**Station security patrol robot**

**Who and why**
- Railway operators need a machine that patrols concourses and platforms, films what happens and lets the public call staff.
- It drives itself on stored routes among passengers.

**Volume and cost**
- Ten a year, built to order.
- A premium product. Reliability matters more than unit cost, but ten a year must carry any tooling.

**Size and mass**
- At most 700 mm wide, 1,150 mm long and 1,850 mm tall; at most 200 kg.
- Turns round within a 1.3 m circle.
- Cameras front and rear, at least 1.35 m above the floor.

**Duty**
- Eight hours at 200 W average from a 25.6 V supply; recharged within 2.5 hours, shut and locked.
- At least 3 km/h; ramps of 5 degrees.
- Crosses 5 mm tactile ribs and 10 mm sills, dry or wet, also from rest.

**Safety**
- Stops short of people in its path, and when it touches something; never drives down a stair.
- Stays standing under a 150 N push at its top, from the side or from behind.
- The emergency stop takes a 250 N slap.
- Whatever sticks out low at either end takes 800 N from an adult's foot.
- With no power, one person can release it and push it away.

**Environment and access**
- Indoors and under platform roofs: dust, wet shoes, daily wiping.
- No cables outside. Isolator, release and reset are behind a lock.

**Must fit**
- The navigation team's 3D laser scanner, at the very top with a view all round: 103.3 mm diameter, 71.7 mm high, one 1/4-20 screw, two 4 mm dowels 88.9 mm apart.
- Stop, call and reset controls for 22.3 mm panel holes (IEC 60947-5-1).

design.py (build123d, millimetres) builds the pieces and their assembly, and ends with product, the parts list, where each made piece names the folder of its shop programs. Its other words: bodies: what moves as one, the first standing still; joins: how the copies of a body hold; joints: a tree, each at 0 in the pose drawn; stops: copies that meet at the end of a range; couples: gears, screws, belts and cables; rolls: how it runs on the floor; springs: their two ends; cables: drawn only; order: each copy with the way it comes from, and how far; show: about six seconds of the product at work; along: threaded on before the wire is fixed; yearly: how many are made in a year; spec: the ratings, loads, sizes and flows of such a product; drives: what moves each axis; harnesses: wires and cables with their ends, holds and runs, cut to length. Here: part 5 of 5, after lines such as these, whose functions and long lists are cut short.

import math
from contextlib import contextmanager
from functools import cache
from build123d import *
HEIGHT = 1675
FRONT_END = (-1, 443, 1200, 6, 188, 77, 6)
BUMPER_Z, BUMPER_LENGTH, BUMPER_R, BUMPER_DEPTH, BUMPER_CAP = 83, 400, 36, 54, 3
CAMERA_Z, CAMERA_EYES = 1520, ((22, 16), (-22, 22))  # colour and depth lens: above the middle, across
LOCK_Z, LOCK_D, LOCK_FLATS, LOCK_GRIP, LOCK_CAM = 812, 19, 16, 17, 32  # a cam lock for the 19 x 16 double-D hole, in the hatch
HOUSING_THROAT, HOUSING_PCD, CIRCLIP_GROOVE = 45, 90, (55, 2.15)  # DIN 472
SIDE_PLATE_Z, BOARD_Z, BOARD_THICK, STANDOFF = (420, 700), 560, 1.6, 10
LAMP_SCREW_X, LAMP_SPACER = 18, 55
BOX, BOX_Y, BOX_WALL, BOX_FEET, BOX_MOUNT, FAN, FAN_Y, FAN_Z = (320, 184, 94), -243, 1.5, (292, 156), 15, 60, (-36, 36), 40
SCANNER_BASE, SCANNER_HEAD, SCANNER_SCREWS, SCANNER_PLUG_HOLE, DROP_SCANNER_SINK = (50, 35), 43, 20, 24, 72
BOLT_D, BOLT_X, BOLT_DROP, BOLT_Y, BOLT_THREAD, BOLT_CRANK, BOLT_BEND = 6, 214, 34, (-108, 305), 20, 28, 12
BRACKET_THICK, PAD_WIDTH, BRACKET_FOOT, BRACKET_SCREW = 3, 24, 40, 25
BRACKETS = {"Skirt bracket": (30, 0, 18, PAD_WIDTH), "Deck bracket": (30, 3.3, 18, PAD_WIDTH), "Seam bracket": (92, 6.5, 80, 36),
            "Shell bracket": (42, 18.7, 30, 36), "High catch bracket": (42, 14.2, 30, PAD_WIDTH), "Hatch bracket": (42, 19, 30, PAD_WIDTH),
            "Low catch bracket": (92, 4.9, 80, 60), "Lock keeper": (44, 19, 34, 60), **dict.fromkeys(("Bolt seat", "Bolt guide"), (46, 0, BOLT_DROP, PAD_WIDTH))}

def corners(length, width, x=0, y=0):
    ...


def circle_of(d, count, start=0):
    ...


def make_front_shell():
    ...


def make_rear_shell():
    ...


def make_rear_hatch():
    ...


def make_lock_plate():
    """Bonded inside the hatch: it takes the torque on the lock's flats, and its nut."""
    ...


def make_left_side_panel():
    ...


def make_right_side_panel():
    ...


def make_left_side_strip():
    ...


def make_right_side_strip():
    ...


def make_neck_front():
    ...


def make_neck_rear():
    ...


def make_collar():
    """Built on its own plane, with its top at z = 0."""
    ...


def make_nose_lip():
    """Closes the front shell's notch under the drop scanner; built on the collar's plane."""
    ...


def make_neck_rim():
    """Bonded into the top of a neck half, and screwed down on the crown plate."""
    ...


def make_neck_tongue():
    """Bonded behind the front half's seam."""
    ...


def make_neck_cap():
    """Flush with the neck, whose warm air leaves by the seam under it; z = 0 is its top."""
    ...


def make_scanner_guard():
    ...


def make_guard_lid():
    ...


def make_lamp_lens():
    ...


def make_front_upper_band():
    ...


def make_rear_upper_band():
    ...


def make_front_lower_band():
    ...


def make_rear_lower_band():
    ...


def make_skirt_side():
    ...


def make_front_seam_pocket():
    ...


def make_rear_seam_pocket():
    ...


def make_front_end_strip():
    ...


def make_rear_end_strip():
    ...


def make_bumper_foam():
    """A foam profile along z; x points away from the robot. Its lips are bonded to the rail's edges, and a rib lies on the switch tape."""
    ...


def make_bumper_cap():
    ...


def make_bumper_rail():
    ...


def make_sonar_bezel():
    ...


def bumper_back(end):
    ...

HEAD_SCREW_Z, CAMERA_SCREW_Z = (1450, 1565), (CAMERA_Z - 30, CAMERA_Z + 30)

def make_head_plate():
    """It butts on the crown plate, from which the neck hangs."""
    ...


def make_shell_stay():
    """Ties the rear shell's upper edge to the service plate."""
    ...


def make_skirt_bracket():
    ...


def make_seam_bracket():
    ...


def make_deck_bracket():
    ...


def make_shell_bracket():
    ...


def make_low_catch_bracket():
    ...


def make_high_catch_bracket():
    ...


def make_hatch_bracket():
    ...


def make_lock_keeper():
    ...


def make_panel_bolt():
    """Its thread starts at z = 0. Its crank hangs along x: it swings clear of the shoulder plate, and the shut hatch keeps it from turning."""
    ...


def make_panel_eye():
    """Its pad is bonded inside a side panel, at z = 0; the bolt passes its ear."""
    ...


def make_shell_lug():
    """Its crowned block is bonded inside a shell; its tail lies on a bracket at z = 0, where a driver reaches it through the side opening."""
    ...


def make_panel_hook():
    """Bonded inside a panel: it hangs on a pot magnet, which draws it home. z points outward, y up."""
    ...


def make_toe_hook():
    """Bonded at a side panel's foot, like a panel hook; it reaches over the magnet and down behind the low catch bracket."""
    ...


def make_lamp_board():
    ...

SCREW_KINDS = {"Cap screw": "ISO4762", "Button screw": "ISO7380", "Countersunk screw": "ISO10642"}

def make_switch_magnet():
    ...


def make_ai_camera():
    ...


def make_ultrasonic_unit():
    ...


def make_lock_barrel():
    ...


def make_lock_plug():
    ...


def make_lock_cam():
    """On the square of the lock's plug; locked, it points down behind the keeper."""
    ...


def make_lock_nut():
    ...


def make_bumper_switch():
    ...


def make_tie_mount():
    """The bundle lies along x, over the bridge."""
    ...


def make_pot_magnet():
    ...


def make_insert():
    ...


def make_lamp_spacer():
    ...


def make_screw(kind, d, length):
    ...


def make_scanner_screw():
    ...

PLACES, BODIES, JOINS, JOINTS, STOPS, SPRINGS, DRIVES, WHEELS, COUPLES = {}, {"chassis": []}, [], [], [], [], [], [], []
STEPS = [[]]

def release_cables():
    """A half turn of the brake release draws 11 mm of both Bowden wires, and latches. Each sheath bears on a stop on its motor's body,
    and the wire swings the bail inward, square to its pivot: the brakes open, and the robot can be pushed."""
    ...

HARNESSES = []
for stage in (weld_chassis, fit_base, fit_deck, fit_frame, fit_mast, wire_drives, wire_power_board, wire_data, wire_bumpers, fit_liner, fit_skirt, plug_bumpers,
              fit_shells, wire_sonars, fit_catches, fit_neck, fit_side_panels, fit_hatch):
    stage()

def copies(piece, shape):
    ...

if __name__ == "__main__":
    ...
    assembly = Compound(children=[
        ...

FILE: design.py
        *copies("Scanner screw", make_scanner_screw()),  # Scanner screw
        *copies("Head plate", make_head_plate()),  # Head plate
        *copies("AI camera", make_ai_camera()),  # AI camera
        *copies("Lamp spacer", make_lamp_spacer()),  # Lamp spacer
        *copies("Lamp board", make_lamp_board()),  # Lamp board
        *copies("Tie mount", make_tie_mount()),  # Tie mount
        *copies("Skirt side", make_skirt_side()),  # Skirt side
        *copies("Skirt bracket", make_skirt_bracket()),  # Skirt bracket
        *copies("Front lower band", make_front_lower_band()),  # Front lower band
        *copies("Front seam pocket", make_front_seam_pocket()),  # Front seam pocket
        *copies("Front upper band", make_front_upper_band()),  # Front upper band
        *copies("Front end strip", make_front_end_strip()),  # Front end strip
        *copies("Bumper rail", make_bumper_rail()),  # Bumper rail
        *copies("Bumper switch", make_bumper_switch()),  # Bumper switch
        *copies("Bumper foam", make_bumper_foam()),  # Bumper foam
        *copies("Bumper cap", make_bumper_cap()),  # Bumper cap
        *copies("Rear lower band", make_rear_lower_band()),  # Rear lower band
        *copies("Rear seam pocket", make_rear_seam_pocket()),  # Rear seam pocket
        *copies("Rear upper band", make_rear_upper_band()),  # Rear upper band
        *copies("Rear end strip", make_rear_end_strip()),  # Rear end strip
        *copies("Low catch bracket", make_low_catch_bracket()),  # Low catch bracket
        *copies("Pot magnet", make_pot_magnet()),  # Pot magnet
        *copies("High catch bracket", make_high_catch_bracket()),  # High catch bracket
        *copies("Hatch bracket", make_hatch_bracket()),  # Hatch bracket
        *copies("Lock keeper", make_lock_keeper()),  # Lock keeper
        *copies("Seam bracket", make_seam_bracket()),  # Seam bracket
        *copies("Left side strip", make_left_side_strip()),  # Left side strip
        *copies("Sonar bezel", make_sonar_bezel()),  # Sonar bezel
        *copies("Ultrasonic unit", make_ultrasonic_unit()),  # Ultrasonic unit
        *copies("Deck bracket", make_deck_bracket()),  # Deck bracket
        *copies("Right side strip", make_right_side_strip()),  # Right side strip
        *copies("Rear shell", make_rear_shell()),  # Rear shell
        *copies("Shell lug", make_shell_lug()),  # Shell lug
        *copies("Shell stay", make_shell_stay()),  # Shell stay
        *copies("Front shell", make_front_shell()),  # Front shell
        *copies("Shell bracket", make_shell_bracket()),  # Shell bracket
        *copies("Nose lip", make_nose_lip()),  # Nose lip
        *copies("Neck front", make_neck_front()),  # Neck front
        *copies("Lamp lens", make_lamp_lens()),  # Lamp lens
        *copies("Neck rim", make_neck_rim()),  # Neck rim
        *copies("Neck tongue", make_neck_tongue()),  # Neck tongue
        *copies("Neck rear", make_neck_rear()),  # Neck rear
        *copies("Collar", make_collar()),  # Collar
        *copies("Insert", make_insert()),  # Insert
        *copies("Neck cap", make_neck_cap()),  # Neck cap
        *copies("Scanner guard", make_scanner_guard()),  # Scanner guard
        *copies("Guard lid", make_guard_lid()),  # Guard lid
        *copies("Left side panel", make_left_side_panel()),  # Left side panel
        *copies("Panel hook", make_panel_hook()),  # Panel hook
        *copies("Toe hook", make_toe_hook()),  # Toe hook
        *copies("Panel eye", make_panel_eye()),  # Panel eye
        *copies("Switch magnet", make_switch_magnet()),  # Switch magnet
        *copies("Panel bolt", make_panel_bolt()),  # Panel bolt
        *copies("Right side panel", make_right_side_panel()),  # Right side panel
        *copies("Rear hatch", make_rear_hatch()),  # Rear hatch
        *copies("Lock plate", make_lock_plate()),  # Lock plate
        *copies("Lock barrel", make_lock_barrel()),  # Lock barrel
        *copies("Lock plug", make_lock_plug()),  # Lock plug
        *copies("Lock nut", make_lock_nut()),  # Lock nut
        *copies("Lock cam", make_lock_cam()),  # Lock cam
        *copies("Button screw M3x10", make_screw("Button screw", 3, 10)),  # Button screw M3x10
        *copies("Button screw M3x6", make_screw("Button screw", 3, 6)),  # Button screw M3x6
        *copies("Button screw M3x8", make_screw("Button screw", 3, 8)),  # Button screw M3x8
        *copies("Button screw M4x10", make_screw("Button screw", 4, 10)),  # Button screw M4x10
        *copies("Button screw M4x12", make_screw("Button screw", 4, 12)),  # Button screw M4x12
        *copies("Button screw M4x6", make_screw("Button screw", 4, 6)),  # Button screw M4x6
        *copies("Button screw M4x8", make_screw("Button screw", 4, 8)),  # Button screw M4x8
        *copies("Button screw M5x10", make_screw("Button screw", 5, 10)),  # Button screw M5x10
        *copies("Button screw M5x12", make_screw("Button screw", 5, 12)),  # Button screw M5x12
        *copies("Button screw M5x16", make_screw("Button screw", 5, 16)),  # Button screw M5x16
        *copies("Button screw M5x8", make_screw("Button screw", 5, 8)),  # Button screw M5x8
        *copies("Cap screw M10x50", make_screw("Cap screw", 10, 50)),  # Cap screw M10x50
        *copies("Cap screw M3x20", make_screw("Cap screw", 3, 20)),  # Cap screw M3x20
        *copies("Cap screw M4x40", make_screw("Cap screw", 4, 40)),  # Cap screw M4x40
        *copies("Cap screw M5x10", make_screw("Cap screw", 5, 10)),  # Cap screw M5x10
        *copies("Cap screw M6x16", make_screw("Cap screw", 6, 16)),  # Cap screw M6x16
        *copies("Cap screw M8x12", make_screw("Cap screw", 8, 12)),  # Cap screw M8x12
        *copies("Cap screw M8x20", make_screw("Cap screw", 8, 20)),  # Cap screw M8x20
        *copies("Cap screw M8x25", make_screw("Cap screw", 8, 25)),  # Cap screw M8x25
        *copies("Cap screw M8x35", make_screw("Cap screw", 8, 35)),  # Cap screw M8x35
        *copies("Countersunk screw M8x25", make_screw("Countersunk screw", 8, 25)),  # Countersunk screw M8x25
    ])


def made(material, finish, *names, **more):
    return {name: {"folder": name.lower().replace(" ", "_"), "material": material, "finish": finish, **more} for name in names}


def bought(what, material, finish, grams, *threads, **more):
    return {"bought": what, "material": material, "finish": finish, "grams": grams, **({"threads": sum(threads, [])} if threads else {}), **more}


def tapped(d, spots, z0, z1, male=False):
    pitch = {3: 0.5, 4: 0.7, 5: 0.8, 6: 1, 6.35: 1.27, 8: 1.25, 19: 1, 22: 1}[d]
    return [{"male": male, "d": d, "pitch": pitch, "from": [x, y, z0], "to": [x, y, z1]} for x, y in spots]


SILVER, GLOSS_BLACK, FRAME_PAINT = "#b4b1ad metallic paint", "#0b0b0d gloss plastic", "dark grey paint"
MIDDLE = [(0, 0)]
GEARMOTOR = "brushless servo motor 24 V 250 W with right-angle hollow-shaft gearhead 30:1, 1.5 Nm spring brake with cable release, Hall sensors and 1000 ppr encoder"
CASTER = "spring-loaded swivel castor 100 mm, urethane tread, sealed races, preload 250 N, 10 mm of travel, 200 kg"
BOWDEN_CONTROL = "latching twin Bowden control with switch, two break contacts, 24 V 1 A"
CAM_LOCK = "quarter-turn cam lock 19 x 16 double-D, key captive when open"

product = {
    "name": "Security patrol robot",
    "yearly": 10,
    "pieces": {
        **made("ABS", SILVER, "Front shell", "Rear shell", "Rear hatch", "Left side panel", "Right side panel", "Left side strip", "Right side strip", "Collar", "Nose lip",
               "Skirt side", *[f"{end} {piece}" for end in ("Front", "Rear") for piece in ("upper band", "lower band", "end strip", "seam pocket")]),
        **made("acrylic", GLOSS_BLACK, "Neck front", "Neck rear", "Neck cap", "Neck tongue"),
        **made("acrylic", "clear", "Scanner guard", "Guard lid"),
        **made("acrylic", "#2f62ff plastic", "Lamp lens"),
        **made("ABS", "#141414 plastic", "Left slot liner", "Right slot liner", "Rear slot liner", "Sonar bezel", "Call well", "Stop well", "Shell lug", "Neck rim"),
        **made("ABS", "#2c2c2e plastic", "Speaker grille"),
        **made("foam", "black rubber", "Neck gasket"),
        **made("foam", "#f5a800 plastic", "Bumper foam", "Bumper cap"),
        **made("mild steel S235", FRAME_PAINT, "Floor plate", "Front bay wall", "Rear bay wall", "Cross rail", "Long rail", "Pivot lug", "Spring seat", "Top plate",
               "Battery stop", "Bay flange", "Band lug", "Rocker", "Pivot boss", "Roll boss", "Caster pad", "Bumper carrier", "Bumper socket", "Skirt rib", "Skirt stay", "Service plate"),
        **made("mild steel S235", "zinc steel", "Slot post", "Front bumper spacer", "Rear bumper spacer", "Panel hook", "Toe hook", "Panel eye", "Lock plate",
               "Shell stay", "Collar stay", "Stop bracket", "Inlet bracket", *[kind for kind in BRACKETS if kind != "Bolt seat"]),
        **made("mild steel S235", "zinc steel", "Bolt seat", threads=[{"male": False, "d": BOLT_D, "pitch": 1, "from": [0, 0, BOLT_DROP], "to": [BRACKET_THICK, 0, BOLT_DROP]}]),
        **made("mild steel S235", "zinc steel", "Panel bolt", threads=tapped(BOLT_D, MIDDLE, 0, BOLT_THREAD, True)),
        **made("steel C45", "blackened steel", "Pivot pin", "Axle", "Wheel hub"),
        **made("spring steel", "blackened steel", "Arm spring", "Roll bar"),
        **made("aluminium 6061-T6", "aluminium", "Bearing housing", "Bearing spacer", "Crown plate", "Bumper rail"),
        **made("aluminium 6063-T6", "aluminium", "Upright", "Mast"),
        **made("aluminium 5052-H32", "black paint", "Deck"),
        **made("aluminium 5052-H32", "aluminium", "Shoulder plate", "Collar plate", "Mast ring", "Head plate", "Mast gusset", "Collar angle", "Intercom bracket",
               "Drop scanner bracket", "Depth camera bracket", "Power plate", "Signal plate", "Control box", "Control box lid"),
        **made("FR4", "green", "Power board", "Signal board", "Lamp board"),
        **{name: {"bought": f"{SCREW_KINDS[kind]} M{size}"} for name in PLACES for kind, _, size in [name.rpartition(" M")] if kind in SCREW_KINDS},
        "Bearing inner ring": {"bought": "BEARING 6205"}, "Bearing outer ring": {"bought": "BEARING 6205"},
        "Axle nut": {"bought": "ISO7040 M16"}, "Insert": {"bought": "INSERT M4x8"}, "Clinch nut": {"bought": "CLINCH M4"},
        "Board standoff": {"bought": f"STANDOFF M3x{STANDOFF}"}, "Tapping screw": {"bought": "TAPPING 2.9x13"},
        "Dowel": bought("grooved pin ISO 8740 4 x 12", "steel", "steel", 1.2),
        "Mast pin": bought("slotted spring pin ISO 8752 4 x 30", "spring steel", "blackened steel", 1.8),
        "Bonding nut": bought("bonding nut M5 on a perforated base 18 mm", "steel", "zinc steel", 3, tapped(5, MIDDLE, 0, 5.2)),
        "Roll bush": bought("plain bush 10 x 14 x 40, bronze with graphite plugs, reamed 10.1 H7 in place", "phosphor bronze", "bronze", 25),
        "Pivot shim": bought("pack of shim rings DIN 988 20 x 28", "steel", "steel", 5),
        "Axle washer": bought("washer DIN 7349 17 x 40 x 6", "steel", "zinc steel", 48),
        "Circlip": bought("circlip DIN 472 52 x 2", "spring steel", "blackened steel", 9, flexible=True),
        "Gearhead key": bought("parallel key DIN 6885 A 8 x 7 x 50", "steel", "steel", 21),
        "Hub key": bought("parallel key DIN 6885 A 8 x 7 x 28", "steel", "steel", 13),
        "Pivot bush": bought("flanged plain bush 20 x 24 x 20, oil-filled bronze", "sintered bronze", "bronze", 24),
        "Stop bush": bought("rubber buffer bush 10 x 30 x 40 with steel core", "rubber", "black rubber", 50),
        "Gearmotor": bought(GEARMOTOR, "aluminium", "#3c4148 paint", 5510, tapped(8, circle_of(HOUSING_PCD, 4, 45), 0, -18)),
        "Gearmotor output": bought(GEARMOTOR, "steel", "steel", 430), "Brake bail": bought(GEARMOTOR, "steel", "zinc steel", 90),
        "Drive wheel": bought("drive wheel 200 x 50, solid urethane tyre on an iron centre, 450 kg", "cast iron", "#2a2a2a plastic", 3900),
        "Caster plate": bought(CASTER, "steel", "zinc steel", 380), "Caster fork": bought(CASTER, "steel", "zinc steel", 600),
        "Caster arm": bought(CASTER, "steel", "zinc steel", 280), "Caster spring": bought(CASTER, "spring steel", "blackened steel", 50),
        "Caster wheel": bought(CASTER, "PA6", "#2a2a2a plastic", 300),
        "Battery": bought("lithium-ion battery module 25.6 V 40 Ah 1024 Wh for parallel use: BMS protection with charge-current limiter and CAN, 30 A fuse and thermistor",
                          "ABS", "#26466d plastic", 10000),
        "Motor driver": bought("brushless motor driver 24 V 15 A, 30 A peak, CAN, separate logic supply, two-channel safe torque off, safe direction and speed monitor, separately fed brake output", "aluminium", "#30343a paint", 380),
        "Main fuse": bought("two-way stud fuse block with stud boots, MIDI fuses 30 A and 40 A, 32 V", "PBT-GF30", "#8c1d18 plastic", 110),
        "Branch fuse": bought("stud fuse block with fuse 15 A 32 V", "PBT-GF30", "#8c1d18 plastic", 60),
        "Return bar": bought("insulated bus bar 100 A with six M5 studs", "PBT-GF30", "black plastic", 160),
        "Contactor": bought("sealed DC contactor 50 A with mirror contact, coil 24 V 3 W", "PBT-GF30", "black plastic", 220),
        "Precharge resistor": bought("metal-clad precharge resistor 10 ohm with M5 studs, 32 V", "aluminium", "#b8963e paint", 70),
        "Safety relay": bought("configurable safety relay 24 V 4 W, 45 mm, with two mat inputs, delayed outputs and rail clip", "PA6", "#e8c410 plastic", 280),
        "DIN rail": bought("DIN rail EN 60715 35 x 7.5, 70 long", "steel", "zinc steel", 25),
        "Isolator": bought("two-battery isolator switch 48 V 100 A, both or off, with stud boots", "PA6", "#b3241c plastic", 240),
        "Brake release": bought(BOWDEN_CONTROL, "zinc", "#e8c410 plastic", 230), "Brake knob": bought(BOWDEN_CONTROL, "PA6", "#e8c410 plastic", 30),
        "Charge diode": bought("ideal diode module 60 V 50 A with M5 studs and stud boots", "aluminium", "black paint", 80),
        "Cover switch": bought("coded magnetic safety switch, two make contacts, 24 V 0.4 A", "PBT-GF30", "#b3241c plastic", 30),
        "Switch magnet": bought("coded actuator magnet 36 x 13 x 13", "PBT-GF30", "#b3241c plastic", 15),
        "Lock barrel": bought(CAM_LOCK, "zinc", "chrome", 22, tapped(LOCK_D, MIDDLE, 0, -14, True)),
        "Lock plug": bought(CAM_LOCK, "zinc", "chrome", 14, tapped(4, MIDDLE, -LOCK_GRIP - 1.8, 6 - LOCK_GRIP)),
        "Lock cam": bought("straight lock cam 32 mm", "steel", "zinc steel", 10),
        "Lock nut": bought("toothed panel nut M19x1", "steel", "zinc steel", 4, tapped(LOCK_D, MIDDLE, 0, 3)),
        "Charge socket": bought("charge socket 50 A, two shrouded poles, with two break contacts", "PA6", "black plastic", 110),
        "Key switch": bought("22 mm key switch, spring return, 24 V 1 A", "zinc", "chrome", 60, tapped(22, MIDDLE, 0, -14, True)),
        "Call button": bought("22 mm push button switch 24 V 1 A", "stainless steel 304", "#55565a paint", 45, tapped(22, MIDDLE, 0, -14, True)),
        "Stop button": bought("22 mm emergency stop switch, two break contacts, 24 V 3 A", "PA6", "#d0201a plastic", 60, tapped(22, MIDDLE, 0, -14, True)),
        "Button nut": bought("panel nut M22x1", "brass", "nickel", 8, tapped(22, MIDDLE, 0, 4)),
        "Vision computer": bought("embedded GPU computer 24 V 65 W", "aluminium", "#2b2d31 paint", 1900, tapped(4, corners(120, 110), 0, 8)),
        "Navigation computer": bought("embedded computer 19 V 30 W, with two CAN ports", "aluminium", "#7b8087 paint", 1000, tapped(4, corners(80, 86), 0, 8)),
        "Fan": bought("fan 60 x 15, 12 V 1.2 W, with finger guards", "PBT-GF30", "black plastic", 45, tapped(4, corners(50, 50), 0, 15)),
        "Intake fan": bought("filter fan 92 x 35, 24 V 3.6 W, 80 m3/h free, with finger guards", "PBT-GF30", "black plastic", 150),
        "Rubber mount": bought("rubber mount 20 x 15, M5 stud and socket", "rubber", "black rubber", 14, tapped(5, MIDDLE, 0, -6, True), tapped(5, MIDDLE, BOX_MOUNT, BOX_MOUNT - 8)),
        "Network switch": bought("8-port Ethernet switch 12 V 5 W", "steel", "#2f4a63 paint", 480),
        "Router": bought("wireless router 12 V 6 W", "aluminium", "#3a3d42 paint", 290),
        "Scanner interface": bought("interface box of the 3D scanner, 12 V", "ABS", "black plastic", 140),
        "Amplifier": bought("audio amplifier 12 V 5 W", "aluminium", "#3a3d42 paint", 110),
        "Speaker": bought("oval speaker 8 ohm 5 W", "steel", "black paint", 70),
        "Planar scanner": bought("planar laser scanner, 270 degrees, 10 m, with two field outputs, 24 V 3.6 W", "PC", "#161618 plastic", 130, tapped(3, [(-SCANNER_SCREWS, 0), (SCANNER_SCREWS, 0)], 0, 7)),
        "Top scanner": bought("16-line 3D laser scanner, 12 V 8 W", "aluminium", "#39432f paint", 830, tapped(6.35, MIDDLE, 0, 9)),
        "Scanner screw": bought("socket cap screw 1/4-20 x 5/8", "steel", "blackened steel", 6, tapped(6.35, MIDDLE, 0, -15.9, True)),
        "AI camera": bought("colour and time-of-flight camera, 76 x 60 degrees, USB 5 V 4 W", "aluminium", "black paint", 300, tapped(4, [(0, z - CAMERA_Z) for z in CAMERA_SCREW_Z], 0, 7)),
        "Depth camera": bought("stereo depth camera with microphones for the intercom, USB 5 V 2 W", "aluminium", "black paint", 75, tapped(3, [(-22.5, 0), (22.5, 0)], 0, 5)),
        "Ultrasonic unit": bought("twin ultrasonic range sensor 5 V 0.15 W", "aluminium", "#77777a paint", 9),
        "Bumper switch": bought("tape switch strip, normally open, four-wire, 24 V 1 A", "PVC", "black plastic", 45),
        "Grommet": bought("rubber grommet for a 28 mm hole", "rubber", "black rubber", 3),
        "Tie mount": bought("adhesive cable tie mount 19 x 19", "PA6", "white plastic", 1),
        "Pot magnet": bought("ferrite pot magnet 20 x 9, M4, 20 N", "steel", "nickel", 16, tapped(4, MIDDLE, 0, 7)),
        "Slot nut": bought("spring-ball slot nut M5 for slot 8", "steel", "zinc steel", 10, tapped(5, MIDDLE, -0.6, -8.2)),
        "Lamp spacer": bought(f"hexagon spacer M3 x {LAMP_SPACER}", "brass", "nickel", 9, tapped(3, MIDDLE, 0, 10), tapped(3, MIDDLE, LAMP_SPACER, LAMP_SPACER - 10)),
    },
    "bodies": BODIES, "joins": JOINS, "joints": JOINTS, "stops": STOPS, "springs": SPRINGS, "couples": COUPLES, "drives": DRIVES,
    "rolls": {"along": [0, -1, 0], "wheels": WHEELS},
    "harnesses": HARNESSES, "cables": release_cables(),
    "order": STEPS[0],
    "show": [{"move": {"roll": 900}, "seconds": 2},
             {"light": True, "seconds": 0.6},
             {"move": {"roll": 700, **{joint["name"]: 180 for joint in JOINTS if "swivel" in joint["name"]}}, "seconds": 1.2},
             {"move": {"roll": 0}, "seconds": 2}],
    "spec": {"grams": 172000, "size": [610, None, HEIGHT], "volts": 25.6, "watts": 200, "run_hours": 8,
             "loads": [{"on": "Crown plate-1", "newtons": 150, "way": [1, 0, 0]}, {"on": "Crown plate-1", "newtons": 150, "way": [0, -1, 0]},
                       {"on": "Stop button-1", "newtons": 250, "way": [0, -1, 0]}, {"on": "Bumper rail-1", "newtons": 470, "way": [0, 1, 0]},
                       {"on": "Bumper rail-1", "newtons": 800, "way": [0, 0, -1], "at": [180, -bumper_back(FRONT_END) - 6, BUMPER_Z + 20]}]},
}
